**Kick-off: cordless robotic pool cleaner**

Our customer is a brand that sells pool equipment online. Its buyers own home pools and want one robot to clean floor, walls and waterline without a cable in the water. There is no dealer. The robot arrives assembled by parcel, and the owner has to keep it running. Returns come from leaks, worn parts and transport damage. Plan for 20,000 a year.

What it must do:

- Work in chlorinated or salt water up to 35 °C and 3.5 m deep, sealed to IP68.
- Run 3 hours on a charge, drawing no more than 130 W at peak in normal work.
- Pump at least 13 m³/h, and travel at 10 m/min or more.
- Keep back dust down to 100 µm and hold 3 L of debris. The full container, with 1 kg of wet leaves and sand, must lift out by hand from above.
- Fit within 450 mm wide, 480 mm long and 260 mm high, and weigh no more than 9 kg dry.
- Carry 150 N at its handle, held level or hanging nose up, since it leaves the pool full of water. A pole hook 25 mm wide must catch the same handle.
- Keep a 12 mm test finger away from the pump when the robot is closed.
- Let the owner change the parts that wear against the pool at home, with no more than a screwdriver.
- Survive 20 g knocks in its carton. The battery must pass UN 38.3.

We assemble in house and have our own machining, sheet metal, printing and plastics moulding. Regular suppliers cover castings, forgings, rubber, extrusions, springs, wire parts, textiles, electronics, motors, batteries and surface treatment.

# The design

## What water, walls and the parcel ask for

I design for 4 m, half a metre beyond the brief: 1,000 × 9.81 × 4 = 39 kPa on every sealed face. The pump's working point is 15 m³/h at 5 kPa, or 0.00417 × 5,000 = 21 W of water power. I allow 48 W for the pump, 12 W for the drives and 2 W for the boards. Three hours on nine tenths of a pack then need 62 × 3 / 0.9 = 207 Wh.

On a wall only the upward jet presses the robot on: 4.17 kg/s × 1.47 m/s = 6 N. So every newton has to act on a driven surface, and the weight in water has to be small.

## Layout: a wet hull round one dry box

| Choice | Taken | Alternative | Why it loses |
|---|---|---|---|
| Running gear | two tracks | four wheels, front pair driven | the undriven pair wastes about half of 6 N |
| Pump | axial, 2,880 rpm | centrifugal | at this flow and head it turns several times slower, needs as many times the torque, and its volute throws the water sideways |
| Sealing | one box for motors, pack and power electronics | a pod per motor | three housings and three motor cables to seal |
| Brush drive | from the front wheels | its own motor | another shaft seal, for at most 0.3 N·m × 13 rad/s = 4 W |
| Track tension | moulded short, stretched on | sliding axle | sand in the slide, and a setting for the owner to get wrong |

The hull floods. Water enters a 160 × 24 mm slot in the floor, lifts a flap, passes two nested baskets and reaches the pump through a chamber round them. It leaves through the lid. The box lies ahead of the baskets, with the pump motor in a tower on its cover.

The tracks stand 7 mm proud of the hull at the nose, but only 2 mm at the tail, so the carton's inserts must bear on them there.

## One ring gear for track and brush

Each front wheel carries a 50-tooth internal ring of module 2. Two 12-tooth pinions run in it at 38 mm centres: the motor's, and the brush's. The motor turns 3,375 rpm; 27:1 and then 50:12 give 30 rpm at the wheel. With the belt's middle at 62.75 mm radius, the robot travels 11.8 m/min.

Each front wheel has 3 N·m rated. The brush takes up to 0.3 × 50/12 = 1.25 N·m of it. The rest gives 1.75 / 0.0628 = 28 N per track, so grip sets the limit on a wall, not torque.

The track is moulded 2 mm smaller in radius than its wheels, a stretch of 1.3%. At about 18 MPa, 0.013 × 18 × 40 × 3.5 = 33 N in each run. A flange on each wheel runs between two rows of ribs and guides the track both ways.

An acetal bush at the end of each box snout takes the tooth force next to the pinion, so the lip seals don't carry it.

## A pump that stays clear of its duct

The 58 mm impeller runs in a 60 mm bore, 1 mm clear. The motor gives 0.22 N·m rated against about 39 W / 302 rad/s = 0.13 N·m needed. It hangs from a stainless plate that lies in the stream and takes its heat.

Water pressure on the cover would tilt the tower. Two deep cross ribs, 20 mm below the cover and 22 mm above, carry that load to the side walls. I estimate 0.3 mm of movement at the blade tips at 4 m, to be tested.

## Battery, boards and leads

Eighteen 18650 cells, six in series and three in parallel, give 18 × 3.6 × 3.2 = 207 Wh at 21.6 V. They lie in a cradle under a strap, in flame-retardant plastic, and the box has a relief valve.

The protection board sits in the tub and the main board under the cover. Leads between them have 100 mm to spare, so the cover can be lifted aside. Charge, keypad and sonar leads from the shell end in three differently coded M12 plugs, so they can't be swapped.

Bought: gearmotors, pump motor, cells, seals, O-rings, M12 connectors, valve, transducer, magnets, screws and small fittings.

## Materials and processes at 20,000 a year

Nearly everything is moulded, with about 1° of draft. Undercuts are kept to faces that a slide can reach, or are shallow enough to strip off.

| Pieces | Material | Process |
|---|---|---|
| Upper shell, rear panel, grip, well, side covers | ASA, for sun | injection moulding; the shell needs two front slides |
| Chassis, chamber, duct, impeller cover, pump deck, electrode bush | ABS | injection moulding; three slides in the chassis |
| Brush cores | ABS | sawn from hexagonal extrusion, drilled |
| Lid, window, hinges, keypad strip, basket cover | PC | injection moulding |
| Box, box cover, cell holders, strap | PC-ABS V0 | injection moulding |
| Wheels, brush and shaft bushes, brush support | acetal, runs wet | injection moulding |
| Pinions, brush gears, wheel bushings, discs, brush plugs, bail | PBT-GF30 | injection moulding |
| Impeller | PP-GF30 | injection moulding; blades don't overlap, so no slides |
| Baskets, clips | PP | baskets moulded on to die-cut fabric |
| Tracks | TPU | moulded as endless loops |
| Brush sleeves, guide lip | TPE | injection moulding |
| Key pad, gasket, inlet flap | silicone | pressed |
| Charge cap, drain flap | EPDM | pressed |
| Motor plate | stainless 316 | metal injection moulding |
| Charge and contact pins | stainless 316 | cold heading |
| Cell links | steel DC01, nickel finish | stamping |
| Floats | foam | cut |
| Boards | FR4 | reflow |

## Building it, and the owner's repairs

The box is closed and air-tested first, then impeller and duct go on. Chamber and box are screwed into the chassis; guide lip, drain flap, rear panel, grille and baskets follow. The complete upper shell is plugged in and held by six screws from below. Brushes, wheels, tracks and side covers come last.

The owner unclips a side cover to wind a track off. Brush sleeves are slit and buttoned on, so they change with the roller in place.

## Check against the brief

What I call for under walls, dust and test finger isn't in the model below yet, and all three hold up its release.

- **Size:** met. 400 mm wide, 428 mm long over the fitted tracks, 229 mm high over the charge cap, against 450 × 480 × 260 mm.
- **Mass:** met, 7.9 kg against 9 kg.
- **Run time:** 3.0 h on paper, with no margin, so an aged pack falls short. On the floor the controller must slow the pump to 13 m³/h, which gives about 4 h. To be tested.
- **Peak power:** met at nominal voltage with no margin, 6 A × 21.6 V = 130 W. Freshly charged, at 25.2 V, the controller must hold the current to 5.1 A; to be tested. A stall takes 9 A.
- **Flow:** 15 m³/h, to be tested.
- **Travel:** met at 21.6 V, 11.8 m/min. Speed falls with the pack's voltage, and reaches 10 m/min at about 18.3 V.
- **Walls and waterline:** missed as it stands. I estimate 7 L displaced, so it weighs 0.9 kg, or 9 N, in water against 6 N of jet, or 8 N at the 2 m/s between the grille's spokes. About 0.7 L more foam would bring it to 2 N; room for that is still to be found. At the waterline each litre that rises out adds 10 N, so how high it can climb has to be worked out.
- **Dust:** the outer mesh is 80 µm, but the chamber's joints have no seals. I estimate that up to an eighth of the flow passes the baskets by, and a third when they are loaded. Missed for that share. Those joints need soft seals, as does the loose fit of the outer basket's sleeve on the inlet's throat, where raw water slips past both meshes. The leak that remains has to be measured. All the water must then pass the loaded mesh, which will cost some flow.
- **Debris volume:** met. The inner basket holds about 204 × 112 × 152 mm less its inlet sleeve, 3.3 L against 3 L.
- **Lifting 1 kg:** to be tested, clips included.
- **Handle:** 150 N over six shell screws is 25 N each if shared evenly. It won't be when the robot hangs, so to be tested.
- **Pole hook:** met. In the middle, the hand hole is 31 mm front to rear at its lower, narrower end, for a 25 mm hook.
- **Test finger:** met with the lid shut; the grille's widest gap is 10.5 mm, against a 12 mm finger. With the baskets out, a finger can reach toward the impeller through the port, and only the water electrode's cut-out guards it. The port needs fixed bars, with gaps no wider than the grille's; what they cost in flow is to be tested.
- **IP68, warm water, chlorine, salt, 20 g and UN 38.3:** to be tested. Chlorine attacks acetal and salt can pit 316 in crevices, so wheels, bushes, shafts and screws need a long soak at 35 °C. In water at 35 °C I estimate 43 °C inside the box. Above 100 Wh the pack ships as dangerous goods; I have to ask the customer whether its parcel carrier takes them.
- **Home repairs:** no tools for brushes or tracks. Winding a track over the flanges by hand is to be tested.

Two more points are open. Without a tensioner, a track's slack run goes loose above 66 N of pull, while peak torque can give 6 / 0.0628 = 96 N on a jam. Before release the controller must cap the wheel's torque below 66 × 0.0628 = 4.1 N·m, and lower still by what the TPU relaxes, which has to be measured. And the brush fins press only 1.7 mm into the floor, which is light scrubbing. If trials show it's too light, the fins can grow by about 1.5 mm within the hood's 2.2 mm gap.

design.py (build123d, millimetres) builds the pieces and their assembly, and ends with product, the parts list, where each made piece names the folder of its shop programs. Its other words: bodies: what moves as one, the first standing still; joins: how the copies of a body hold; joints: a tree, each at 0 in the pose drawn; after: joints that move first; holds_by: the pair that keeps a setting, or hand, or load; stops: copies that meet at the end of a range; couples: gears, screws, belts and cables; rolls: how it runs on the floor; cables: drawn only; order: each copy with the way it comes from, and how far; show: about six seconds of the product at work; comes_out: pulls right out; along: threaded on before the wire is fixed; limbs: a latch, tab or flap that bends as part of its piece; carries: the load of its use; yearly: how many are made in a year; spec: the ratings, loads, sizes and flows of such a product; drives: what moves each axis; tools: tool points with their payload; unit: two parts of one bought reducer or screw. Part 1 of 4:

FILE: design.py
from functools import cache
from math import acos, atan2, cos, degrees, pi, radians, sin, sqrt, tan

from build123d import *


SIDES = (-1, 1)
CUT = Mode.SUBTRACT
DRAFT = 1
LEAST_DRAFT = 0.7
PLAY = 0.3

# ---------------------------------------------------------------- running gear
AXLE_Y, AXLE_Z = 145, 67
TRACK_X, TRACK_W = 180, 40
BELT_R, BELT_T, CLEAT_R = 59, 3.5, 67  # the track as it is moulded
TRACK_GRIP = 2  # the wheels are so much larger, and stretch it by 1.3%: 33 N in each run, which goes slack at a pull of 66 N
WHEEL_R = BELT_R + TRACK_GRIP
CLEATS, TRACK_RIBS, RIB_H, COGS = 48, 84, 4.5, 34
HULL_X = 158.5
CHEEK_R = 62
MODULE, RING_TEETH, PINION_TEETH, SHIFT, BACKLASH = 2, 50, 12, 0.3, 0.4
CENTRES = MODULE * (RING_TEETH - PINION_TEETH) / 2
MOTOR_ANGLE, BRUSH_ANGLE = 70, -142  # round the front axle, from the top toward the rear
MOTOR_Y, MOTOR_Z = -AXLE_Y + CENTRES * sin(radians(MOTOR_ANGLE)), AXLE_Z + CENTRES * cos(radians(MOTOR_ANGLE))
BRUSH_Y, BRUSH_Z = -AXLE_Y + CENTRES * sin(radians(BRUSH_ANGLE)), AXLE_Z + CENTRES * cos(radians(BRUSH_ANGLE))
# Along an axle, from the chassis wall outward
WHEEL_Z, WHEEL_WEB, HUB_END, GEAR_Z = (1.9, 29.5), (11.5, 14.1), 27.2, (2.7, 10.7)
GUIDE_Z = (WHEEL_WEB[0] - 1.2, WHEEL_WEB[0] + 1.2)  # the wheel's flange, which runs between the track's two rows of ribs
BUSHING_D, BUSHING_BORE, BUSHING_WEB, LUG_R, SPIGOT_L = 25.6, 20, (12.5, 15), 13.5, 11
DISC_D, DISC_Z, DISC_SKIRT, DISC_PEG_R = 44, (27.5, 30), 24, 5.8
HOOKS = [(72, 108), (220, 243), (297, 320)]  # of a side cover, round each disc: from and to
JOURNAL_D, BUSH_D, DRIVE_HEX = 14, 18, 11
COVER_X, COVER_WALL = 189, 2.8
COVER = [(58, 0), (57.7, 6), (56, 9.2), (51, 10.8), (43, 10.3), (36, 8.6), (28, 4.5), (8, 4.5)]  # the side cover, from its rim to its flat middle
# Brush
BRUSH_R, BRUSH_X, FIN_X, FINS, FIN_T, FIN_LEAD, FIN_GAP, FIN_PHASE = 40.8, (3, 138), (2.3, 139), 20, 1.3, 45, 8.5, 1.3
FIN_REACH = 3.5  # of the straight fins below the tracks, from whose underside all heights count; in use they bend and the tracks carry
CORE_FLATS, CORE_BORE, SLEEVE_R, PLUG_T, PLUG_L = 28, 23, 18, 2.2, 14
SLEEVE_SLIT, SLEEVE_PLUGS, PLUG_HOLE = 1.2, [(angle, z) for angle in (-30, 30) for z in (24, 55, 86, 117)], 3.2

# ---------------------------------------------------------------- skin
WALL = 2.7
BELTLINE = 71
WING_UNDER, WING_ROOT = 140.5, 127
# Roof: height of the centre line along y, and the fall of the crown across x
ROOF = [(-200, 217), (-150, 222), (-100, 223), (-50, 221), (0, 219), (50, 216), (100, 211.5), (150, 202), (200, 186)]
CROWN = [(0, 0), (55, 1.2), (110, 6.2), (165, 17)]
LID_CROWN = [(0, 0), (34, 0.3), (68, 1.2), (109, 6.7), (150, 13.5)]
# Cabin: top edge, shoulder, crease and foot, each from the middle of the handle round to the rear
CABIN = [
    [(0, -136, 224.5), (33, -135, 224), (62, -134, 223), (80, -132, 221.5), (94, -128, 220.5), (105, -118, 219.5), (110, -101, 219), (111, -77, 218), (112, -44, 217), (112, 10, 214.5), (112, 100, 207), (112, 230, 195)],
    [(0, -157, 220.5), (35, -156, 220), (68, -153, 218.7), (89, -149, 217), (105, -141, 214.3), (118, -128, 210), (127, -106, 203), (131, -79, 199), (135, -44, 196), (138, 10, 188), (141, 100, 178), (141, 230, 170)],
    [(0, -176.5, 215.5), (38, -175, 215.2), (74, -170.5, 213.2), (97, -164, 211.2), (115, -151, 206), (127.5, -135, 196.5), (135.5, -110, 180), (142, -80, 166), (148, -44, 156), (154, 10, 150), (156.5, 100, 149), (156.5, 230, 149)],
    [(0, -192, 110), (40, -192, 110), (78, -191, 110), (102, -185, 110), (122, -170, 110), (135, -148, 110), (143, -116, 110), (146, -82, 110), (151, -44, 110), (156, 10, 110), (157.8, 100, 110), (157.8, 230, 110)],
]
# Nose: sections across x, from the lip over the shelf's edge to the skirt along the track
NOSE = {
    0: [(-206.5, 62), (-205.5, 98), (-203.3, 128), (-199.5, 155.5), (-178, 161)],
    23: [(-206.5, 62), (-205.4, 98), (-203.1, 128), (-199.2, 155.5), (-177.7, 161)],
    46: [(-206.5, 62), (-205.2, 98), (-202.4, 128), (-198.2, 155.4), (-176.7, 161)],
    69: [(-206.5, 62), (-204.8, 98), (-201.2, 128), (-196, 155.2), (-174.3, 161)],
    92: [(-206.6, 62), (-204, 98), (-199, 128), (-191.3, 154.7), (-169, 161)],
    115: [(-206.8, 62), (-202.7, 98), (-194.5, 127), (-181, 153), (-156, 160)],
    138: [(-207.2, 62), (-200.4, 98), (-184.5, 123.3), (-158.5, 142.5), (-124, 147.5)],
    161: [(-207.5, 62), (-198.5, 98), (-175.5, 120.7), (-144, 128.3), (-106, 128.5)],
    184: [(-207.5, 62), (-198.5, 98), (-175.5, 120.7), (-144, 127), (-106, 127)],
}
# Tail: plan curves at rising heights
TAIL = {
    62: [(0, 212.5), (62, 212), (118, 210), (158, 208), (183, 206.5), (200, 205)],
    98: [(0, 210.5), (62, 209), (118, 205), (158, 200), (183, 194.5), (200, 188)],
    125: [(0, 207), (62, 204.5), (118, 197), (158, 183), (183, 164), (200, 135)],
    150: [(0, 202), (62, 198.5), (118, 186), (158, 161), (183, 133), (200, 92)],
    174: [(0, 195.5), (62, 190.5), (118, 170), (158, 127), (183, 86), (200, 42)],
    205: [(0, 186), (62, 179), (118, 152), (158, 86), (183, 34), (200, -12)],
}
WING = [(143, 175), (152.5, 160.5), (164, 152), (178, 149.5), (195, 149)]
WING_PLAN = [(150, -5), (158, 24), (164, 37), (175, 43), (185, 46), (189, 56)]
WING_EDGE, WING_CHAMFER = 3, 1.3
# Lid: top edge, flank and lower edge, from the middle of the tab round to the front
LID = [
    [(0, 182.5, 194), (54, 178.5, 194), (91, 167, 196), (108, 146, 200), (112, 108, 206.5), (112, 50, 212), (112, -15, 216), (111, -80, 218)],
    [(0, 190, 183), (58, 185.5, 183), (101, 173, 184), (124, 152, 186), (130, 112, 190), (129, 50, 197.5), (127.5, -15, 204), (124.5, -80, 208)],
    [(0, 196, 168), (61, 191.5, 168), (110, 176.5, 168), (137, 154, 168), (145, 115, 170), (142.5, 50, 178), (139.5, -15, 187), (135, -80, 194)],
]
LID_WALL = 2.8
SEAT = [(-70, 200.5), (60, 181.5), (215, 171)]  # the lid's seat, seen from the side
LID_FRONT = [(-70.3, 230), (-49, 195)]  # the lid's front edge leans forward


# ---------------------------------------------------------------- screws for plastics: diameter, pilot hole, clearance hole, boss
SMALL, PILOT_S, CLEAR_S, BOSS_S = 2.9, 2.3, 3.3, 6.4
LARGE, PILOT_L, CLEAR_L, BOSS_L = 3.5, 2.8, 4, 7.2

# ---------------------------------------------------------------- handle, deck and nose
HAND_HOLE, HAND_HOLE_R = [(0, -151.1), (87.2, -138), (70.2, -110.5)], (480, 6.5, 22.5)  # at its throat: the front's middle, and the front and rear corners
HAND_HOLE_FOOT, COLLAR = [(0, -150.7), (84, -138), (69.5, -114)], 2.2
LIP = (4.5, 2.6)  # width and depth of the rolled edges of hand hole and mouth
MOUTH, MOUTH_R = [(-82, 165), (82, 165), (99.3, 199.5), (-99.3, 199.5)], (20, 20, 7, 7)
GRIP_Z, GRIP_T = 199.5, 2.5
FLOAT, NOSE_FLOAT, NOSE_FLOAT_Y = (54, 13, 10), (140, 38, 48), -155
GRIP_SCREWS, GRIP_CUP = [(0, -161), (-72, -154), (72, -154), (-106, -104), (106, -104)], 2.6
WELL_SCREWS = [(side * 89, -122) for side in SIDES]
WELL = [(164.5, 64, -160), (166, 63, -150), (170, 62, -139), (178, 62.3, -126.5), (188, 64.7, -118.5), (GRIP_Z, *HAND_HOLE_FOOT[2])]  # height, and the rear corner
WELL_SPLAY, WELL_WALL = 0.6, 2.2
VENTS = [(0, -172.5, 12, 0), (93, -135, 8, 25), (-93, -135, 8, -25)]  # x, y, length, turn
KEYPAD_Y, KEYPAD_L, KEYPAD_W, KEYPAD_FLOOR, KEYPAD_LEDGE = -87, 184, 29, 206, 214
KEY_BOARD_Z, KEY_BOARD_SCREWS = 211, [(-52, KEYPAD_Y - 6), (-27, KEYPAD_Y + 7), (27, KEYPAD_Y + 7), (66, KEYPAD_Y - 6)]
KEYPAD_GROMMET, ELECTRODE_PAD = (-37, KEYPAD_Y), (80, KEYPAD_Y - 6)
CAP_X, CAP_D, CAP_SEAT, STRAP_W, STRAP_Y = -77, 28, 221.5, 11, -110.5
STUD, STUD_D, STUD_Z = (80, -109), 9, 219
CUP_D, CUP_Z = 6, (-11.5, -4.5)  # the cup under the electrode, in which its lead is potted
KEY_X, KEY_PAD_L, KEY_PAD_W, KEY_SEAT, KEY_SQUEEZE = 10, 42, 21, 218.5, 0.9
KEY_RING_D, KEY_RING_BORE = 15, 12  # the ring round each plunger
SOCKET_D, SOCKET_Z, SOCKET_KEY, SOCKET_GROOVE = 18, 210.5, (4, 6), 213.5
PIN_PITCH, PIN_TAIL, PIN_COLLAR, PIN_TOP = 8, 3.7, 1.2, 7.5
CHARGE_PINS = [(CAP_X, KEYPAD_Y + side * PIN_PITCH / 2) for side in SIDES]
WIRE_SEALS, WIRE_SEAL_D, WIRE_SEAL_Z = [*CHARGE_PINS, ELECTRODE_PAD], 4, (198, 204)
PIN_D, PIN_L, PIN_HEAD, PIN_HEAD_H = 2.5, 7, 4.4, 2.4
BOARD_T = 1.6
SENSOR_Y, SENSOR_Z, SENSOR_D = -205.7, 99, 22
SENSOR_PANEL, PANEL_DEPTH = [(-51, 83), (51, 83), (39, 116), (-39, 116)], 1.1
SHELL_SCREWS, SHELL_CLEAR = [(60, -189, 141), (131, -29, 176), (137, 104, 159)], 4.8
CUP_ROOM = (0.4, 0.9)  # round the shell's bosses: the pair in the nose locates it, the others allow for its shrinkage

# ---------------------------------------------------------------- lid
HINGE_X, HINGE_Y, HINGE_Z, HINGE_W, TRUNNION_D, TRUNNION_L = 106, -90, 204, 16, 3.9, 4
NECK_R, NECK_T, NECK_WEB, NECK_ROOT, NECK_ANGLE, LID_OPEN = 33.5, 8.5, 3, 16, -85, 95
HINGE_PAD = (-57, -38)
LID_SCREW_X, LID_SCREW_Y, LID_BOSS_Z, LUG_T = 6, -42, 203.6, 3  # two screws beside the middle of each hinge
LID_PANEL, LID_PANEL_RISE = [(-64, 165), (64, 165), (57.5, 191), (-57.5, 191)], 1.1  # the raised panel over the tab
PUMP_Y, OUTLET_D = -27, 65
BAY, BAY_R = [(55.7, -56), (70, -9), (131.6, -9), (131.6, 130), (104, 168), (45, 180)], (12, 7, 2, 40, 50, 200)  # the opening in the seat, round pump and baskets
HUMP_GAP, HUMP_FLANK = 5, [(128.5, 191), (118.5, 206)]  # the raised plates under the lid's front: their depth below the roof, and two points of their side
PUMP_DECK_X, PUMP_DECK_Y, PUMP_DECK_T, NOTCH_R = 87, -67, 2.2, 33.2
DECK_SCREWS, DECK_FOOT = [(side * 79, -30) for side in SIDES], 201.5
LATCH = [(42, 127), (56, 174)]  # the recess under the tab: half width and height, at its foot and at its top
LATCH_BACK, LATCH_LEAN, FINGER_W = 191.6, 0.145, 48
TAB_Z, MAGNET_X, MAGNET_Z, MAGNET = 146, 37, 160, (18, 8, 3)

# ---------------------------------------------------------------- chassis and rear panel
FLOOR_Z, TUB_WALL, PLATE_R, PLATE_IN, BACK_Y = 14, 3.2, 58.3, 155, 166
HOOD_R, HOOD_X, HOOD_LIP, HOOD_FRONT = 43, 141, -194, -200
INLET_X, INLET_Y, THROAT_Z = 80, (53, 77), 40
LIP_Y, LIP_SCREWS = 91, (-80, 0, 80)
SUPPORT_SCREWS = [(-7, -119.5), (7, -119.5)]
SUPPORT_T, TENON_L, TENON_H, TENON_LEAD, TENON_PLAY = 3, 12, 6, 1.5, 0.15  # the brush support's blade
BRACE_X, BRACE_Y, BRACE_TOP, BRACE_DRAINS = 139, 8, 84, [(147, AXLE_Y), (147, 158), (150, -AXLE_Y), (150, -160)]  # the ribs behind the axles
SADDLE_W, BOX_KEY_Y = 21, -53
DRAINS, DRAIN_W, DRAIN_Z, DRAIN_PLUGS, DRAIN_PLUG_Z = (-100, -60, -20, 20, 60, 100), 33, (23, 42), (-108, -36, 36, 108, -80, 80, 0), 48
BILGE_X, BILGE_W, BILGE_Z = 131, 12, (19, 30)
PANEL_Y, PANEL_WALL, BAND_DEPTH, PANEL_BOSS = 174, 2.5, 3, 180
PANEL = {0: [(212.3, 76), (210.5, 55), (199, 32), (166, 12)], 55: [(212, 76), (210.2, 55), (198.7, 32), (166, 12)], 110: [(210.3, 76), (208.5, 55), (197.5, 32), (166, 11.5)], 165: [(206.8, 76), (205, 50), (191.5, 25.5), (166, 8.2)]}
SLOTS, SLOT_PITCH, SLOT_W, SLOT_Z = 16, 16.25, 8, (23.5, 54.5)
SLOT_FIELD = [(135.7, 20), (110.6, SLOT_Z[1])]  # the outer slots end on its slanted side
PANEL_SCREWS, KEYHOLE_FOOT = [(3.5 * SLOT_PITCH, 56.5), (146, 33.5)], 52  # the upper two lie at the head of a slot
BAND = [(-143, 5), (143, 5), (117, 64), (-117, 64)]

# ---------------------------------------------------------------- baskets
BASKET_X, BASKET_FRONT, FRONT_R = 110, 25, 11  # the front stands 10 to 14 off the pump's port: 2850 mm2 round its rim, more than the duct has
BASKET_REAR, CORNER_R, REAR_R = [(111, 148), (0, 177)], 34, 316  # the rear wall's corner and middle, before they are rounded
BASKET_DRAFT, SIDE_DRAFT, BASKET_WALL = 3, 1.2, 2
RIM, RIM_R = [(119, 12), (119, 152), (0, 183.2)], (14, 40, 322)
MESH_T, MESH_POCKET, MESH_R, MESH_Z, MESH_FRONT, MESH_SIDE, MESH_WRAP, MESH_LAP = 0.3, 0.1, 2, (41, 165), 95.5, (44.5, 125.5), 54, 3.5
REAR_WINDOW_X, BAR, BAR_Z, FRONT_DIP = (100, 96.5), 7, 103, (32, 42, 5)  # the rear windows' reach in the outer and inner basket; the front windows' head dips in the middle
BASKET_Z, RIM_Z, OUTER_RIM_Z, NEST, STEP, SLEEVE_TOP = 27, 186, 172, 4.6, 1.2, 56
FLAP_PLUGS = (-60, -20, 20, 60)
LID_GAP, DOME_WALL = 7, 2.4
DOME, DOME_R = [(34, -12), (44, -5), (116.2, -5), (116.2, 144.3), (0, 175)], (2, 4, 5, 44, 314)  # its tongue reaches round the outlet
DOME_RECESS = [(39, 11), (43, 33)]
WINDOW, WINDOW_CORNERS, WINDOW_LAP, WINDOW_VENT = [(114.5, 35.5), (114.5, 141.3), (0, 171)], (9.5, 41.5, 320), 2.2, (69, 42.5)
BAIL, BAIL_R, BAIL_W, BAIL_T, BAIL_Y = [(124.5, 81), (124.5, 151), (0, 184)], (52, 310), 7.6, 5.6, 81
BAIL_EYE, BAIL_PIN, BAIL_PIN_L, FORK_X = 6, 2, 14, 127
BAIL_Z = RIM_Z + 0.2 + BAIL_EYE / 2
CLIP_X, CLIP_Y, CLIP_L, CLIP_ARM, CLIP_CATCH, LEDGE_T, COVER_PEG = 124.3, 43, 39, 28, 1.3, 1.6, (115, 64)
CLIP_HEAD, CLIP_RIDGE = (7.2, 3.1), (2.4, 26, 0.9)  # width and height; width, length and height
CLIP_BACK, CLIP_FOOT = CLIP_HEAD[0] / 2 - CLIP_CATCH, OUTER_RIM_Z - BASKET_WALL - 2.4
RIM_WINDOWS, RIM_PITCH, RIM_WINDOW_W, RIM_WINDOW_Z = 10, 21.2, 10.4, (176.5, 183)
TONGUE_X, TONGUE_W, TONGUE_Z = 1.5 * RIM_PITCH, 7.4, (179.4, 182.3)

# ---------------------------------------------------------------- the chamber round the baskets, from which the pump draws
CHAMBER_X, CHAMBER_Y, CHAMBER_R, CHAMBER_WALL, DECK_Z = 118, (13.6, 172.4), 8, 2.4, 164.2
CHAMBER_SCREWS, PORT_X, PORT_Z = [(127.5, 56), (127.5, 134)], 57.5, (109, 160)
BACKING_X, BACKING_T, BACKING_H = 104, 2.2, 4  # the chassis's lips inside the feet of its front and rear walls
EYE_Z, EYE_W, EYE_FRONT, EYE_SLOT = 95, 16, 1.6, (8.6, 6.6)  # its two eyes under the port, which hook round screw bosses of the sealed box

# ---------------------------------------------------------------- sealed box, motors and pump
BOX = [(138, -133), (138, -85), (76, -85), (76, 1), (-76, 1), (-76, -85), (-138, -85), (-138, -133)]
BOX_R, BOX_WALL, BOX_Z, BOX_RIM, BOX_TOP, BOX_FLANGE, FLANGE_T = 7, 3.5, 25, 104, 128, 11, 4
GROOVE, GROOVE_DEPTH, GASKET_W, GASKET_H = (-0.8, 2.8), 2, 2.2, 2.6
BOX_SCREWS = [(26, -140), (84, -140), (140, -135), (140, -83), (84, -77), (83, -37), (78, 3), (36, 8)]
CHAMBER_EYES = [(side * BOX_SCREWS[-1][0], BOX_SCREWS[-1][1]) for side in SIDES]
BOX_FEET, BOX_DOWELS, BOX_RIBS = [(66, -22), (100, -106)], [(55, -140), (-12, 8)], (24, 48)
DOWEL_D, DOWEL_HOLE, DOWEL_SLOT = 4, 4.15, 5
MOTOR_X, MOTOR_D, MOTOR_L, REDUCER_L, REDUCER_RATIO, MOTOR_PCD, SHAFT_D, SHAFT_END = 133.5, 36, 40, 36, 27, 29, 8, 166
MOTOR_PAD, PILOT_D, SEAL_D, SEAL_W, SEAL_PRESS, WASHER_T, FLAT_X = 138.5, 14, 16, 5, 0.3, 1, 155.8
SHAFT_BUSH_D, SHAFT_BUSH_X, SNOUT_D = 16.6, (149.3, 155.3), 21.4
PUMP_D, PUMP_L, PUMP_Z, PUMP_PCD, PUMP_SHAFT, PUMP_SHAFT_END = 42, 62, 157, 30, 6, 186
TOWER_D, PLATE_T, PLATE_PCD, PLATE_RING = 51, 2.5, 56.6, 45
BEAM_Y, BEAM_T, BEAM_H, CREST_X, CREST_H = -52, 2.4, 20, 36, 22  # the deep ribs under and on the cover, ahead of the tower
DUCT_BORE, DUCT_WALL, DUCT_Z, BELL_R, GRILLE_TOP = 60, 2.2, (175, 194), 37.5, 214
COWL_X, COWL_FRONT, COWL_ROOF, COWL_SCREWS = 60, -70, DECK_Z + 0.2, [(66.5, -10), (66.5, -50)]
IMPELLER_Z, BLADES, BLADE_SWEEP, BLADE_PITCH, BLADE_T = 174, 4, 70, 50, 2
SOCKETS, VALVE = {"Charge": (-121, -108), "Keypad": (-94, -108), "Sonar": (94, -108)}, (121, -108)
PORT_D, PORT_RING, NUT_H, SOCKET_L, VALVE_THREAD, PLUG_Z, PLUG_ARM = 12, 13, 6, (10, 18.5), 11, 134.5, (26, 20)
CORD, CORD_GROOVE = 1.5, (2, 1.15)  # O-rings: the cord, and its groove's width and depth
MAIN_BOARD, MAIN_BOARD_Y, MAIN_BOARD_Z, MAIN_BOARD_SCREWS = (132, 68), -92, 118, (61, 29)
GUARD_BOARD, GUARD_BOARD_Y, GUARD_BOARD_Z, GUARD_BOARD_SCREWS = (176, 24), -102.8, 35, 63
MAIN_PLUGS = {"supply": (0, -27), "left drive": (40, -28), "right drive": (-40, -28), "pump": (-12, 27), "pump halls": (-32, 28), "keypad": (56.5, -11), "transducer": (-59, -16), "wake": (23.2, -29)}
GUARD_PLUGS = {"charge": (-50, 0), "out": (-22, -5.5), "pack": (6, -5.5), "balance": (26, 6.5), "thermistor": (50, 6.5), "wake": (-72, -6)}
CELL_D, CELL_L, CELL_PITCH, SERIES, PARALLEL = 18.4, 65, 19.6, 6, 3
PACK_Y, PACK_Z, HOLDER_D, HOLDER_LUG, LINK_W, LINK_T, LINK_R, WINDOW_R = -50.5, 60.6, 22.2, 1.2, 7, 0.2, 0.6, 2
PACK_X, PACK_H = (((count - 1) * CELL_PITCH + HOLDER_D) / 2 for count in (SERIES, PARALLEL))  # from the middle to its side and its top
STRAP_T, STRAP_ENDS, PACK_FOOT, PACK_SCREWS = 2, (-83.5, -14), 40, (66.5, 18)


# ================================================================ helpers
def both(half):
    """A row of points from the middle outward, completed by its mirror image."""
    return [(-p[0], *p[1:]) for p in half[:0:-1]] + list(half)


def curve(points):
    points = [Vector(p) for p in points]
    return Edge.make_line(*points) if len(points) == 2 else Edge.make_spline(points, parameters=list(range(len(points))))


def outline(points, corners=(), closing=()):
    """A closed wire: splines through the points that break at the corners, then straight lines through the closing points."""
    marks = [0, *corners, len(points) - 1]
    back = [points[-1], *closing, points[0]]
    return Wire([curve(points[a:b + 1]) for a, b in zip(marks, marks[1:])] + [curve(pair) for pair in zip(back, back[1:])])


def inset(net, depth, inside, keep=None):
    """A net of points moved by depth toward the side of a point inside; with keep, each row stays in its plane across that axis."""
    net = [[Vector(p) for p in row] for row in net]
    ways = lambda line, k: [(b - a).normalized() for a, b in zip(line[max(k - 1, 0):k + 1], line[max(k - 1, 0) + 1:k + 2])]
    facets = lambda i, j: [u.cross(v).normalized() for u in ways(net[i], j) for v in ways([row[j] for row in net], i)]
    i, j = len(net) // 2, len(net[0]) // 2
    sign = 1 if facets(i, j)[0].dot(Vector(inside) - net[i][j]) > 0 else -1

    def moved(i, j):
        normal = sum(facets(i, j), Vector()).normalized()
        step = normal * (sign * depth / sqrt(min(normal.dot(n) for n in facets(i, j))))
        if keep:
            across = sum(ways([row[j] for row in net], i), Vector())
            step -= across * (step.dot(Vector(keep)) / across.dot(Vector(keep)))
        return net[i][j] + step

    return [[moved(i, j) for j in range(len(net[0]))] for i in range(len(net))]


def level(row, z, narrow=1.0):
    return [Vector(p.X * narrow, p.Y * narrow, z) for p in row]


def cased(*bands):
    """A solid from bands of wires: smooth within a band, creased between bands, flat at both ends."""
    faces = [f for band in bands for f in Shell.make_loft(band).faces()]
    return Solid(Shell(faces + [Face(bands[0][0]), Face(bands[-1][-1])])).fix()


def banded(*bands):
    return cased(*[[outline(rail) for rail in band] for band in bands])


def block(x, y, z):
    """A box between pairs of limits; a single number reaches that far both ways."""
    x, y, z = (sorted(v) if isinstance(v, (tuple, list)) else (-v, v) for v in (x, y, z))
    return Solid.make_box(x[1] - x[0], y[1] - y[0], z[1] - z[0], Plane((x[0], y[0], z[0])))


def across(wire, x0, x1):
    """A side outline that lies at x = 0, drawn out from x0 to x1."""
    return Solid.extrude(Pos(x0, 0, 0) * Face(wire), (x1 - x0, 0, 0))


def side_view(points, corners=(), closing=()):
    return outline([(0, *p) for p in points], corners, [(0, *p) for p in closing])


def twin(shape):
    return [shape, shape.mirror(Plane.YZ)]


def lean(height, angle=DRAFT):
    return abs(height) * tan(radians(angle))


def post(at, d, z0, z1, angle=DRAFT):
    """A round post at (x, y), d across at z0, that tapers toward z1; a negative angle widens it."""
    plane = Plane((*at, z0), z_dir=(0, 0, z1 - z0))
    if not angle:
        return Solid.make_cylinder(d / 2, abs(z1 - z0), plane)
    return Solid.make_cone(d / 2, d / 2 - lean(z1 - z0, angle), abs(z1 - z0), plane)


def bore(at, d, z0, z1):
    return post(at, d, z0, z1, 0)


def rod(start, way, d, length, angle=0):
    return Plane(start, z_dir=way) * post((0, 0), d, 0, length, angle)


def frame(x, y, z, r=0, grow=0):
    """A level rectangle between limits, with corners of radius r, grown all round."""
    x, y = (sorted(v) if isinstance(v, (tuple, list)) else (-v, v) for v in (x, y))
    return cornered([(x[0], y[0]), (x[1], y[0]), (x[1], y[1]), (x[0], y[1])], z, r, grow)


def cornered(points, z, radii=0, grow=0):
    """A level polygon, given anticlockwise, with rounded corners, grown all round."""
    points = [Vector(*p, z) for p in points]
    radii = radii if isinstance(radii, (tuple, list)) else [radii] * len(points)
    edges, ends = [], []
    for before, p, after, r in zip(points[-1:] + points, points, points[1:] + points[:1], radii):
        u, v = (p - before).normalized(), (after - p).normalized()
        turn = atan2(u.cross(v).Z, u.dot(v))
        out = (u + v).cross(Vector(0, 0, 1)).normalized()
        p, side = p + out * (grow / cos(turn / 2)), 1 if turn > 0 else -1
        r = max(r + side * grow, 0.4) if r else 0
        reach = r * tan(abs(turn) / 2)
        ends.append((p - u * reach, p + v * reach))
        edges.append([Edge.make_three_point_arc(p - u * reach, p - out * (side * r * (1 / cos(turn / 2) - 1)), p + v * reach)] if r else [])
    return Wire([e for arc, (_, a), (b, _) in zip(edges, ends, ends[1:] + ends[:1]) for e in (*arc, Edge.make_line(a, b))])


def ring_of(half):
    """The corners of a symmetric outline, from those of its right half; the first or last may lie on the centre line."""
    return list(half) + [(-x, y) for x, y in half[::-1] if x]


def skinned(*wires):
    return Solid.make_loft(wires, ruled=True)


def pad(x, y, z0, z1, r=0, angle=DRAFT, grow=0):
    """A rib or block between limits at z0 that tapers toward z1; a negative angle widens it."""
    return skinned(frame(x, y, z0, r, grow), frame(x, y, z1, r, grow - lean(z1 - z0, angle)))


def mirrored(points):
    return [(side * x, *rest) for x, *rest in points for side in SIDES]


def polar(r, angle):
    return r * cos(radians(angle)), r * sin(radians(angle))


def on_axis(profile, angle=360):
    """A solid of revolution about z from a closed row of (radius, height); a third number rounds that corner."""
    section = Face(Wire.make_polygon([(r, 0, z) for r, z, *_ in profile]))
    for r, z, size in (p for p in profile if len(p) > 2 and p[2]):
        section = section.fillet_2d(size, [section.vertices().sort_by_distance((r, 0, z))[0]])
    return Solid.revolve(section, angle, Axis.Z)


def round_top(body, r):
    return body.fillet(r, body.edges().group_by(Axis.Z)[-1]) if r else body


def hexagon(flats, z0, z1, angle=0.0):
    ring = lambda af, z: cornered([polar(af / sqrt(3), 60 * k) for k in range(6)], z)
    return skinned(ring(flats, z0), ring(flats - 2 * lean(z1 - z0, angle), z1))


def sector(r0, r1, a0, a1, z0, z1):
    return Rot(Z=a0) * on_axis([(r0, z0), (r1, z0), (r1, z1), (r0, z1)], a1 - a0)


def around(shape, count, start=0.0):
    return [Rot(Z=start + 360 * k / count) * shape for k in range(count)]


def stadium(r, x0, x1):
    """The room within r of the line between the axles."""
    return Plane.YZ * pad(AXLE_Y + r, (AXLE_Z - r, AXLE_Z + r), x0, x1, r - 0.01, 0)


# ================================================================ the skin: each body takes the depth below the outer face
@cache
def roof(depth=0.0, creased=False):
    crown = both(LID_CROWN if creased else CROWN)
    net = inset([[(x, y, z - fall) for x, fall in crown] for y, z in ROOF], depth, (0, 0, 0), (0, 1, 0))
    return Solid.make_loft([outline(row, (2, 6) if creased else (), [(row[-1].X, row[0].Y, 90), (row[0].X, row[0].Y, 90)]) for row in net])


@cache
def cabin(depth=0.0):
    top, shoulder, crease, foot = inset([both(rail) for rail in CABIN], depth, (0, 0, 120))
    return banded([level(top, 240, 0.9), top], [top, shoulder, crease], [crease, level(foot, 110)])


@cache
def nose(depth=0.0):
    net = inset([[(x, *p) for p in NOSE[abs(x)]] + [(x, 230, NOSE[abs(x)][-1][1])] for x in sorted({s * x for x in NOSE for s in SIDES})], depth, (0, 0, 80), (1, 0, 0))
    return Solid.make_loft([outline(row, (3, 4), [(row[0].X, 230, 50), (row[0].X, -190, 50)]) for row in net])


@cache
def tail(depth=0.0):
    net = inset([[(*p, z) for p in both(row)] for z, row in TAIL.items()], depth, (0, 0, 100), (0, 0, 1))
    return Solid.make_loft([outline(row, (), [(200, -60, row[0].Z), (-200, -60, row[0].Z)]) for row in net])


@cache
def wing(depth=0.0):
    """The right wing: a hollow top, and a chamfer round its edge."""
    top = inset([[(x, y, z) for x, z in WING] for y in (-20, 220)], depth, (150, 100, 130))[0]
    sweep = Solid.extrude(Face(outline(top, (), [(195, -20, 110), (140, -20, 110)])), (0, 240, 0))
    rim = lambda z, back: [(x - back, y + back, z) for x, y in [*WING_PLAN, (WING_PLAN[-1][0], 180)]]
    knee = WING_UNDER + WING_EDGE - depth / 2
    rows = [rim(WING_ROOT - depth, depth - 0.3), rim(knee, depth), rim(knee + 22, depth + 22 * WING_CHAMFER)]
    edge = Solid.make_loft([outline(row, (5,), [(110, row[-1][1], row[0][2]), (110, row[0][1], row[0][2])]) for row in rows], ruled=True)
    return sweep & edge


@cache
def lid_skin(depth=0.0):
    top, flank, edge = inset([both(rail) for rail in LID], depth, (0, 60, 150))
    return banded([level(top, 240, 0.9), top], [top, flank, edge], [edge, level(edge, 160, 1.01)]) & roof(depth, True)


@cache
def lid_room(drop=0.0, ahead=0.0):
    """All that lies above the lid's seat and behind its front edge."""
    above = across(side_view([(y, z - drop) for y, z in SEAT], (), [(215, 250), (-70, 250)]), -170, 170)
    (y0, z0), (y1, z1) = LID_FRONT
    return above.split(Plane((0, y1 - ahead, z1), z_dir=(0, z0 - z1, y1 - y0)))


def beyond_tail(depth=0.0):
    return block(199, (40, 240), (40, 250)) - tail(depth)


@cache
def skin(depth=0.0):
    over_roof = block(160, (-199, 60), (150, 250)) - roof(depth)
    return (cabin(depth) - over_roof + nose(depth)) - beyond_tail(depth)


# ================================================================ shell
def shell_room():
    """The share of the skin that the shell takes; its sides lean, for draft."""
    return pad(HULL_X + 0.4, 230, BELTLINE, 250, angle=LEAST_DRAFT)


def keypad_slot(z0, z1, grow=0.0, angle=DRAFT):
    return pad(KEYPAD_L / 2, (KEYPAD_Y - KEYPAD_W / 2, KEYPAD_Y + KEYPAD_W / 2), z0, z1, KEYPAD_W / 2 - 0.2, angle, grow)


def keypad_pocket(grow=0.0):
    return keypad_slot(KEYPAD_FLOOR - grow, 229, grow - 1.9, -DRAFT) + keypad_slot(KEYPAD_LEDGE - grow, 230, grow, -DRAFT)


def draped(wire, body, way, sink):
    """An outline cast that way on to a body, and sunk so far into it."""
    way = Vector(way)
    land = lambda p: min((hit for hit, _ in body.find_intersection_points(Axis(p, way))), key=way.dot) + way * sink
    return Wire([curve([land(edge @ (k / 4)) for k in range(5)]) for edge in wire.edges()])


def rolled_opening(inner_end, ring, body, way):
    """An opening whose edge rolls over into the body's face; ring gives its outline outside the body, grown by so much."""
    (wide, deep), angles = LIP, (0, 22, 44, 66)
    lip = [draped(ring(wide * (1 - cos(radians(a)))), body, way, deep * (1 - 1.25 * sin(radians(a)))) for a in angles]
    return cased([inner_end, lip[0]], lip, [lip[-1], ring(wide * 0.8)])


def hand_ring(half, z, grow=0.0):
    front, corner, rear = HAND_HOLE_R
    return cornered(ring_of(half), z, (front, corner, rear, rear, corner), grow)


def collar(grow, under=0.0):
    """The funnel of the hand hole, grown all round."""
    return cased([hand_ring(HAND_HOLE_FOOT, GRIP_Z - under, grow), hand_ring(HAND_HOLE, 219, grow)], [hand_ring(HAND_HOLE, 219, grow), hand_ring(HAND_HOLE, 226, grow + 0.5)])


@cache
def hand_hole():
    return rolled_opening(hand_ring(HAND_HOLE_FOOT, GRIP_Z), lambda grow: hand_ring(HAND_HOLE, 235, grow), skin(), (0, 0, -1))


@cache
def mouth():
    ring = lambda depth, grow: Plane.XZ * cornered(MOUTH, depth, MOUTH_R, grow)
    return rolled_opening(ring(155, -0.5), lambda grow: ring(235, grow), cabin(), (0, 1, 0))


def sensor_recess():
    panel = Plane.XZ * skinned(*[cornered(SENSOR_PANEL, depth, (2, 2, 9, 9), grow) for depth, grow in ((195, -1), (235, 4))])
    return (panel - nose(PANEL_DEPTH)) + sensor_hole()


def sensor_hole():
    return rod((0, -196, SENSOR_Z), (0, -1, 0), SENSOR_D + 0.3, 20)


def sensor_face():
    """An upright flat with sloping edges, which rises out of the recess."""
    flat = Plane.XZ * skinned(*[cornered(SENSOR_PANEL, depth, (7, 7, 9, 9), grow) for depth, grow in ((202.6, 0.4), (-SENSOR_Y, -5.5))])
    return flat - nose(WALL / 2) - sensor_hole()


def bay():
    opening = skinned(*[cornered(ring_of(BAY), z, BAY_R + BAY_R[::-1], grow) for z, grow in ((160, 0), (230, 0.9))])
    return opening + post((0, PUMP_Y), OUTLET_D + 7, 205, 230, -DRAFT)


def hump(depth=0.0):
    """The plates rise from the seat to just under the lid."""
    (x0, z0), (x1, z1) = HUMP_FLANK
    slope = (x1 - x0) / (z1 - z0)
    half = lambda z: x0 + slope * (z - z0) - depth * sqrt(1 + slope**2)
    return skinned(frame(half(180), (-80, 6), 180), frame(half(230), (-80, 0), 230)) & roof(HUMP_GAP + depth, True)


def hinge_windows():
    return twin(pad((HINGE_X - 11.4, HINGE_X + 11.4), (-66, HINGE_PAD[1] + 1.7), 196, 222, angle=4))


@cache
def under_seat(depth):
    """The room so far within the shell."""
    return skin(depth) - (lid_room(depth, 1.2 * depth) - hump(depth) - hinge_windows())


def screw_boss(x, y, foot, pilot, d):
    """A boss that hangs from the skin down to its foot, cored up to the wall."""
    add(post((x, y), d, foot, 235, -0.6) & under_seat(WALL / 2))
    top = min(p.Z for p, _ in under_seat(WALL).find_intersection_points(Axis((x, y, 0), (0, 0, 1))) if p.Z > foot)
    add(post((x, y), pilot, foot, top - 0.3, 0.6), mode=CUT)


def latch_recess(grow=0.0):
    """The recess under the lid's tab, with a deeper channel for the fingers."""
    (low, foot), (high, top) = LATCH
    shape = [(-low, foot), (low, foot), (high + 7, top + 25), (-high - 7, top + 25)]
    back = Plane((0, LATCH_BACK + LATCH_LEAN * foot - grow, 0), x_dir=(1, 0, 0), z_dir=(0, -1, -LATCH_LEAN))
    recess = skinned(*[cornered(shape, depth, (12, 12, 0, 0), grow + flare) for depth, flare in ((18, 0), (-8, 12))])
    channel = skinned(*[frame(FINGER_W / 2, (foot + 4, top + 22), depth, 0, grow + flare) for depth, flare in ((20.5, 0), (17, 0.5))])
    return back * Pos(0, 0, -18) * (recess + channel)


def outboard():
    return pad((HULL_X - 0.7, 216), (20, 250), 60, 175, angle=0.57)


def track_tunnel():
    return twin(stadium(WING_UNDER - AXLE_Z, 150, 214) & outboard())


@cache
def make_upper_shell():
    """Nose, deck, flanks, wings and tail in one moulding."""
    grip_top = GRIP_Z + GRIP_T
    with BuildPart() as shell:
        add(skin() & shell_room())
        add([w & tail() for w in twin(wing())])
        add([lid_room() - hump(), latch_recess(), *track_tunnel()], mode=CUT)
        add(under_seat(WALL) - latch_recess(WALL), mode=CUT)
        for room in (outboard(), pad((120, HULL_X - WALL - 0.4), 250, 120, 180, angle=LEAST_DRAFT)):
            add(twin(wing(WALL) & tail(WALL) & room), mode=CUT)
        add(bay(), mode=CUT)
        # the collar of the hand hole and the pocket of the keypad
        add([collar(COLLAR) & skin(WALL / 2), keypad_pocket(2.2) & roof(WALL / 2)])
        add([hand_hole(), keypad_pocket()], mode=CUT)
        for at in KEY_BOARD_SCREWS:
            add([post(at, 5.4, KEYPAD_FLOOR - 1, KEY_BOARD_Z), post(at, 5.4, KEYPAD_FLOOR - 1, KEYPAD_FLOOR - 4.5)])
            add(bore(at, 1.75, KEY_BOARD_Z, KEY_BOARD_Z - 7.5), mode=CUT)
        add([bore(KEYPAD_GROMMET, 8, 200, KEYPAD_FLOOR + 1), bore(STUD, STUD_D + 0.2, 212, 230)], mode=CUT)
        # a rib under the skirt of the key pad, and a seat for the seal of each wire
        add(Pos(0, KEYPAD_Y) * (key_oval(KEYPAD_FLOOR - 1, KEY_BOARD_Z, 0.6) - key_oval(KEYPAD_FLOOR - 1, KEY_BOARD_Z, -1, -DRAFT)))
        add([post(at, 6.8, KEYPAD_FLOOR - 1, WIRE_SEAL_Z[0]) for at in WIRE_SEALS])
        add([hole for at in WIRE_SEALS for hole in (post(at, WIRE_SEAL_D - 0.35, *WIRE_SEAL_Z, 0.6), bore(at, 2.4, 200, KEYPAD_FLOOR + 1))], mode=CUT)
        add(block((CAP_X - STRAP_W / 2, CAP_X + STRAP_W / 2), (STRAP_Y - 1.2, STRAP_Y + 1.2), (214, 230)), mode=CUT)
        add([Pos(x, y) * Rot(Z=turn) * pad(length / 2, 0.9, 210, 225, 0.8, 0) for x, y, length, turn in VENTS], mode=CUT)
        # the hinges' bearings, open downward, and their stops
        for s in SIDES:
            for x in (HINGE_X - HINGE_W / 2 - 1.7, HINGE_X + HINGE_W / 2 + 1.7):
                add(pad((s * x - 1, s * x + 1), (HINGE_Y - 6, HINGE_Y + 6), grip_top, 222, angle=-LEAST_DRAFT) & skin(WALL / 2))
            add(pad((s * HINGE_X - HINGE_W / 2 - 3, s * HINGE_X + HINGE_W / 2 + 3), (HINGE_Y - 2.2, HINGE_Y + 2.2), grip_top - 1, HINGE_Z + 2.2), mode=CUT)
            stop = HINGE_Z + 24 * tan(radians(NECK_ANGLE + LID_OPEN))
            add(pad((s * HINGE_X - HINGE_W / 2, s * HINGE_X + HINGE_W / 2), (HINGE_Y + 22, HINGE_Y + 24), stop, 222, angle=-DRAFT) & skin(WALL / 2))
        for at in GRIP_SCREWS + WELL_SCREWS:
            screw_boss(*at, grip_top + GRIP_CUP * (at in GRIP_SCREWS), PILOT_S, BOSS_S)
        for at in DECK_SCREWS:
            screw_boss(*at, DECK_FOOT, PILOT_S, BOSS_S)
        for at in mirrored(SHELL_SCREWS):
            screw_boss(*at, PILOT_L, BOSS_L)
        add([mouth(), sensor_recess()], mode=CUT)
        add(sensor_face())
    return shell.part


def deck_cup(at, grow=0.0):
    return post(at, BOSS_S + 1.2 + 2 * grow, DECK_FOOT - grow, 220, -DRAFT)

@cache
def make_pump_deck():
    """Shuts the opening between the shell's plates, round the outlet and up to the basket's cover. Two cups hang it on the shell's bosses."""
    top, front = HUMP_GAP + WALL + 0.2, DOME[2][1]
    with BuildPart() as deck:
        add(pad(PUMP_DECK_X, (PUMP_DECK_Y, front - 0.8), 190, 225, 3, 0))
        add(roof(top + PUMP_DECK_T, True), mode=CUT)
        add([deck_cup(at, 2) for at in DECK_SCREWS])
        add(roof(top, True), mode=Mode.INTERSECT)
        add([bore((0, PUMP_Y), 2 * NOTCH_R, 200, 225), block(NOTCH_R, (PUMP_Y, 0), (200, 225)), skinned(dome_plan(200, 1), dome_plan(225, 1))], mode=CUT)
        add([hole for at in DECK_SCREWS for hole in (deck_cup(at), bore(at, CLEAR_S + 0.3, 195, 205))], mode=CUT)
    return deck.part


def panel_skin(depth=0.0):
    net = inset([[(x, *p) for p in PANEL[abs(x)]] for x in sorted({s * x for x in PANEL for s in SIDES})], depth, (0, 150, 60), (1, 0, 0))
    return Solid.make_loft([outline(row, (), [(row[0].X, 150, row[-1].Z), (row[0].X, 150, row[0].Z)]) for row in net])


def rear_view(wires):
    """A solid through outlines drawn as (x, z), each at its own y."""
    return Plane.XZ * skinned(*[wire(-y) for y, wire in wires])


def slot_band(grow=0.0):
    return rear_view([(y, lambda d, g=g: cornered(BAND, d, (0, 0, 30, 30), grow + g)) for y, g in ((160, -0.6), (220, 0.6))])


@cache
def banded_panel(depth=0.0):
    return panel_skin(depth) - (slot_band(depth) - panel_skin(depth + BAND_DEPTH))


def screw_pocket(x, z, grow=0.0):
    """The pocket for a screw's head, or a body that lies so far outside it; an upper one is open below, into its slot."""
    seat, r = PANEL_BOSS + 2.4, SLOT_W / 2 - 0.2 + grow
    if z < SLOT_Z[1]:
        return rod((x, seat - grow, z), (0, 1, 0), 2 * r, 40, -DRAFT)
    foot = lambda y: KEYHOLE_FOOT - lean(y - PANEL_BOSS, 5)
    keyhole = lambda y, w: cornered([(x - w, foot(y)), (x + w, foot(y)), (x + w, z + w), (x - w, z + w)], -y, (0, 0, w - 0.05, w - 0.05))
    return Plane.XZ * skinned(keyhole(seat - grow, r), keyhole(seat + 40, r + lean(40 + grow, 0.6)))


@cache
def make_rear_panel():
    with BuildPart() as panel:
        add(banded_panel() & rear_view([(y, lambda d, g=g: frame(HULL_X + 0.3 - g, (0, BELTLINE), d)) for y, g in ((PANEL_Y, 0), (220, 0.6))]))
        add(banded_panel(PANEL_WALL), mode=CUT)
        arch = rear_view([(y, lambda d: cornered(ring_of(SLOT_FIELD), d, (0, 10, 10, 0))) for y in (160, 220)])
        add([block((x - SLOT_W / 2, x + SLOT_W / 2), (170, 218), SLOT_Z) & arch for x in (SLOT_PITCH * (k - (SLOTS - 1) / 2) for k in range(SLOTS))], mode=CUT)
        for x, z in mirrored(PANEL_SCREWS):
            add(screw_pocket(x, z, 2.4) & banded_panel(PANEL_WALL / 2))
            add([screw_pocket(x, z), rod((x, PANEL_Y, z), (0, 1, 0), CLEAR_L, 12)], mode=CUT)
    return panel.part


# ================================================================ handle
@cache
def make_handle_grip():
    """Closes the handle from below, and shuts the hinges' trunnions into their bearings."""
    top, back, reach = GRIP_Z + GRIP_T, -105.6, HINGE_W / 2 + 2.4
    with BuildPart() as grip:
        add(block(113, (-180, back), (GRIP_Z, top)))
        add([block((s * HINGE_X - reach - 1.8, s * HINGE_X + reach + 1.8), (-112, HINGE_Y + 5), (GRIP_Z, top)) for s in SIDES])
        add([post(at, 9.6, top, top + GRIP_CUP) for at in GRIP_SCREWS])
        # ribs on top: along the bar and past both ends of the hand hole; below: behind the hole, under each trunnion and round its screw
        bar = both([(0, -169.5), (36, -168), (74, -163.5), (97, -149)])
        add([pad((s * 95.5, s * 97.5), (-150, HINGE_Y - 6.6), top, top + 8) for s in SIDES])
        add(skinned(*[cornered([(x, y - 0.9) for x, y in bar] + [(x, y + 0.9) for x, y in bar[::-1]], z, 0, -lean(z - top)) for z in (top, top + 8)]))
        add([pad((x - 1.4, x + 1.4), (-111.6, HINGE_Y + 4.6), GRIP_Z, GRIP_Z - 9) for s in SIDES for x in (s * HINGE_X - reach, s * HINGE_X + reach)])
        add([pad((s * HINGE_X - reach, s * HINGE_X + reach), (y - 1, y + 1), GRIP_Z, GRIP_Z - 8) for s in SIDES for y in (-109.2, -99)])
        add(pad(HINGE_X - reach, (back - 2.2, back - 0.2), GRIP_Z, GRIP_Z - 8))
        add(cabin(WALL + 0.5), mode=Mode.INTERSECT)
        add(Solid.extrude(Face(hand_ring(HAND_HOLE_FOOT, GRIP_Z - 1, COLLAR + 0.7)), (0, 0, 8)), mode=CUT)
        add([block((s * HINGE_X - HINGE_W / 2 - 0.6, s * HINGE_X + HINGE_W / 2 + 0.6), (HINGE_Y - 7.6, HINGE_Y + 6), (GRIP_Z - 1, top + 1)) for s in SIDES], mode=CUT)
        add([post(at, 6.2, GRIP_Z, GRIP_Z + GRIP_CUP) for at in GRIP_SCREWS], mode=CUT)
        with Locations(*[(*at, top) for at in GRIP_SCREWS + WELL_SCREWS]):
            Hole(CLEAR_S / 2)
    return grip.part


def well_body(grow=0.0):
    """The scoop through which the fingers pass, or a body that lies so far outside it. It runs flush into the mouth and into the hand hole's collar."""
    r = HAND_HOLE_R[2]
    plan = lambda x, y: ring_of([(x + WELL_SPLAY * (y + 200), -200), (x, y)])
    return Solid.make_loft([cornered(plan(x, y), z - grow * (z < GRIP_Z), (0, r, r, 0), 0.9 * grow) for z, x, y in WELL])


@cache
def make_handle_well():
    with BuildPart() as well:
        add(well_body(WELL_WALL))
        add([pad((x - s * 20, x + s * 4.5), (y - 5, y + 5), GRIP_Z - 2.5, GRIP_Z, 2, 0) for s, (x, y) in zip(SIDES, WELL_SCREWS)])
        add(pad(6, (WELL[-1][2], WELL[-1][2] + 4), GRIP_Z - 2, GRIP_Z, 0, 0))  # a tab for the gate
        add(well_body(), mode=CUT)
        add(cabin(WALL + PLAY), mode=Mode.INTERSECT)
        add([bore(at, CLEAR_S, GRIP_Z - 3, GRIP_Z + 1) for at in WELL_SCREWS], mode=CUT)
    return well.part


def slab(size):
    with BuildPart() as part:
        Box(*size, align=(Align.CENTER, Align.CENTER, Align.MIN))
    return part.part


@cache
def make_float():
    return slab(FLOAT)


@cache
def make_nose_float():
    """Lightens the robot under water, so that its tracks can carry it up a wall."""
    return slab(NOSE_FLOAT)


# ================================================================ keypad
def key_oval(z0, z1, grow=0.0, angle=DRAFT):
    return pad(KEY_PAD_L / 2, KEY_PAD_W / 2, z0, z1, KEY_PAD_W / 2 - 0.1, angle, grow)


@cache
def make_keypad_strip():
    """The charger's plug slips over the key before it meets the pins; its sprung sleeves grip them, and its O-ring snaps into the groove."""
    socket = (CAP_X, KEYPAD_Y)
    with BuildPart() as strip:
        add(keypad_slot(KEYPAD_LEDGE, 230, -0.15) & roof())
        add(post(socket, CAP_D - 1.5, CAP_SEAT, KEYPAD_LEDGE + 1, -DRAFT))
        add(keypad_slot(KEYPAD_LEDGE - 1, 229, -1.75) & roof(2), mode=CUT)
        add(post(socket, SOCKET_D + 3.4, SOCKET_Z - 2, CAP_SEAT - 0.5, -DRAFT))
        add(post(socket, SOCKET_D, SOCKET_Z, 226, -DRAFT), mode=CUT)
        add(Pos(*socket, SOCKET_GROOVE) * on_axis([(0, -1.2), (SOCKET_D / 2, -1.2), (SOCKET_D / 2 + 0.25, -0.3), (SOCKET_D / 2 + 0.25, 0.3), (SOCKET_D / 2, 1.2), (0, 1.2)]), mode=CUT)
        add(Pos(*socket) * pad(SOCKET_KEY, 2.2, SOCKET_Z, SOCKET_Z + PIN_TOP + 2.5, 0.8))
        add([bore(at, PIN_D + 0.1, SOCKET_Z - 3, SOCKET_Z + 1) for at in CHARGE_PINS], mode=CUT)
        add(Pos(0, KEYPAD_Y) * key_oval(KEY_SEAT, 224, 2.6, 0) & roof(1))
        add(Pos(0, KEYPAD_Y) * key_oval(KEY_SEAT - 1, 226, 0.1, -DRAFT), mode=CUT)
    return strip.part


@cache
def make_key_pad():
    """Two keys under one skin; z = 0 is the board. The skirt is drawn into it by what the strip squeezes it, and the plungers stand 0.5 off the switches.
    A ring round each plunger carries the water's pressure to the board, so that depth does not press the keys."""
    seat, top = KEY_SEAT - KEY_BOARD_Z - BOARD_T, 11.4
    with BuildPart() as keys:
        add([key_oval(-KEY_SQUEEZE, seat, 1.3, 0), key_oval(seat, top)])
        fillet(keys.edges().group_by(Axis.Z)[-1], 0.8)
        add([key_oval(-KEY_SQUEEZE, top - 2, -1.4), key_oval(top - 0.5, top + 1, -2.2, 0)], mode=CUT)
        for s in SIDES:
            add([post((s * KEY_X, 0), 10, top - 1, top + 0.2), post((s * KEY_X, 0), 4, top - 1, 2.6)])
            add(post((s * KEY_X, 0), KEY_RING_D, top - 1, 0) - post((s * KEY_X, 0), KEY_RING_BORE, top - 1, 0, -DRAFT))
        add(block(0.3, KEY_PAD_W / 2 - 2, (top - 0.9, top + 1)), mode=CUT)
    return keys.part


@cache
def make_charge_cap():
    """z = 0 is its seat on the strip; the strap ends in a barb under the deck."""
    y = STRAP_Y - KEYPAD_Y
    with BuildPart() as cap:
        add(on_axis([(0, 0.8), (7, 0.8), (7.2, -5), (8.7, -5), (9.4, -4), (9.4, 0), (CAP_D / 2, 0), (CAP_D / 2, 2.4), (CAP_D / 2 - 1, 3.2), (0, 3.2)]))
        add(sector(9.5, CAP_D / 2 + 0.6, 35, 145, 1.2, 4.2))
        add(pad(STRAP_W / 2 - 0.2, (-10, 6), 2.6, 5.4, 5, 0))
        with BuildSketch(Plane.YZ):
            with BuildLine():
                FilletPolyline((0, 5.4), (-15, 5.4), (y - 1, 3.4), (y - 1, -4.6), radius=3)
                Polyline((y - 1, -4.6), (y - 1.8, -4.6), (y - 1, -7.5), (y + 1, -7.5), (y + 1.8, -4.6), (y + 1, -4.6), (y + 1, 1.8), (-15, 3.5), (-12, 2.6), (0, 2.6), (0, 5.4))
            make_face()
        extrude(amount=STRAP_W / 2 - 0.3, both=True)
    return cap.part


@cache
def make_contact_pin():
    """The water electrode; z = 0 is the underside of the head."""
    with BuildPart() as pin:
        add(on_axis(PIN_PROFILE))
    return pin.part


PIN_PROFILE = [(0, -PIN_L), (PIN_D / 2 - 0.3, -PIN_L), (PIN_D / 2, 0.5 - PIN_L), (PIN_D / 2, 0), (PIN_HEAD / 2, 0), (PIN_HEAD / 2, 1.2), (1.9, 1.9), (1.2, 2.3), (0, PIN_HEAD_H)]


CHARGE_PROFILE = [(0, -PIN_TAIL), (PIN_D / 2 - 0.3, -PIN_TAIL), (PIN_D / 2, 0.5 - PIN_TAIL), (PIN_D / 2, 0), (PIN_HEAD / 2, 0), (PIN_HEAD / 2, PIN_COLLAR),
                  (PIN_D / 2, PIN_COLLAR), (PIN_D / 2, PIN_TOP - 0.8), (0.75, PIN_TOP), (0, PIN_TOP)]


@cache
def make_charge_pin():
    """z = 0 is the underside of its collar, which takes the plug's push."""
    with BuildPart() as pin:
        add(on_axis(CHARGE_PROFILE))
    return pin.part


@cache
def make_electrode_bush():
    (low, floor), r, hole = CUP_Z, STUD_D / 2, PIN_D / 2 + 0.05
    with BuildPart() as bush:
        add(on_axis([(hole, floor), (CUP_D / 2, floor), (CUP_D / 2 + 0.1, low), (r - 0.5, low), (r - 0.15, low + 0.5), (r, 0), (r, 1.2), (r - 0.5, 1.7), (3.2, 1.7), (2.6, 0), (hole, 0)]))
    return bush.part


# ================================================================ lid
def back_plane(out=0.0):
    """The back of the latch recess, or a plane that lies so far behind it; its y is the height."""
    return Plane((0, LATCH_BACK + LATCH_LEAN * LATCH[0][1], 0), x_dir=(-1, 0, 0), z_dir=(0, 1, LATCH_LEAN)).offset(out)


def tab_room():
    return rear_view([(y, lambda d: cornered([(-48, TAB_Z), (48, TAB_Z), (58.5, 175.5), (-58.5, 175.5)], d, (12, 12, 0, 0))) for y in (180, 230)])


LID_SCREWS = [(side * HINGE_X + s * LID_SCREW_X, LID_SCREW_Y) for side in SIDES for s in SIDES]


def over_seat():
    return lid_room(-PLAY, -1)


@cache
def make_lid():
    with BuildPart() as lid:
        add(lid_skin() & over_seat())
        add(tab_room() & tail(0.3))
        add(lid_skin(-LID_PANEL_RISE) & rear_view([(y, lambda d: cornered(LID_PANEL, d, (0, 0, 4, 4))) for y in (165, 230)]) & lid_room(-PLAY - 0.6))
        add([lid_skin(LID_WALL), tail(0.3 + LID_WALL) & block(70, 250, (140, 172.8))], mode=CUT)
        # seats for the magnets
        seats = [back_plane(2 * MAGNET[2] + 0.5) * block((s * (MAGNET_X - 10), s * (MAGNET_X + 10)), (MAGNET_Z - 3.5, MAGNET_Z + 18), (0, 6)) for s in SIDES]
        add([seat & tail(1.5) & block(70, 250, (140, 173.4)) for seat in seats])
        # the outlet's collar
        add(post((0, PUMP_Y), OUTLET_D + 3.4, GRILLE_TOP + 0.8, 225, -DRAFT) & lid_skin(LID_WALL / 2))
        add(on_outlet([(0, 205), (OUTLET_D / 2 - 0.2, 205), (OUTLET_D / 2, 217), (OUTLET_D / 2 + 1.6, 224), (0, 224)]), mode=CUT)
        # the ribbed seats of the hinges, and the stiffeners of the front edge
        y0, y1 = HINGE_PAD
        grid = [pad((x - 0.7, x + 0.7), (y0, y1), HINGE_Z + 2, 222, angle=-0.6) for x in (HINGE_X - 9, HINGE_X - 3, HINGE_X + 3, HINGE_X + 9)]
        grid += [pad((HINGE_X - 9, HINGE_X + 9), (y - 0.7, y + 0.7), HINGE_Z + 2, 222, angle=-0.6) for y in (y0 + 1.2, y0 + 11)]
        grid += [post((HINGE_X + s * LID_SCREW_X, LID_SCREW_Y), 5.8, LID_BOSS_Z, 222, -0.6) for s in SIDES]
        add(twin(grid[0].fuse(*grid[1:]) & lid_skin(LID_WALL / 2)))
        add([post(at, PILOT_S + 0.05, LID_BOSS_Z, LID_BOSS_Z + 7.3, 0.6) for at in LID_SCREWS], mode=CUT)
        bars = [block((x0, x1), (-60, -55.5), (205, 225)) for x0, x1 in ((24, 33), (39, 73), (80, 93))]
        add([half for bar in bars for half in twin((bar & roof(LID_WALL / 2, True)) - roof(LID_WALL + 0.9, True))])
    return lid.part


def on_outlet(profile):
    return Pos(0, PUMP_Y) * on_axis(profile)
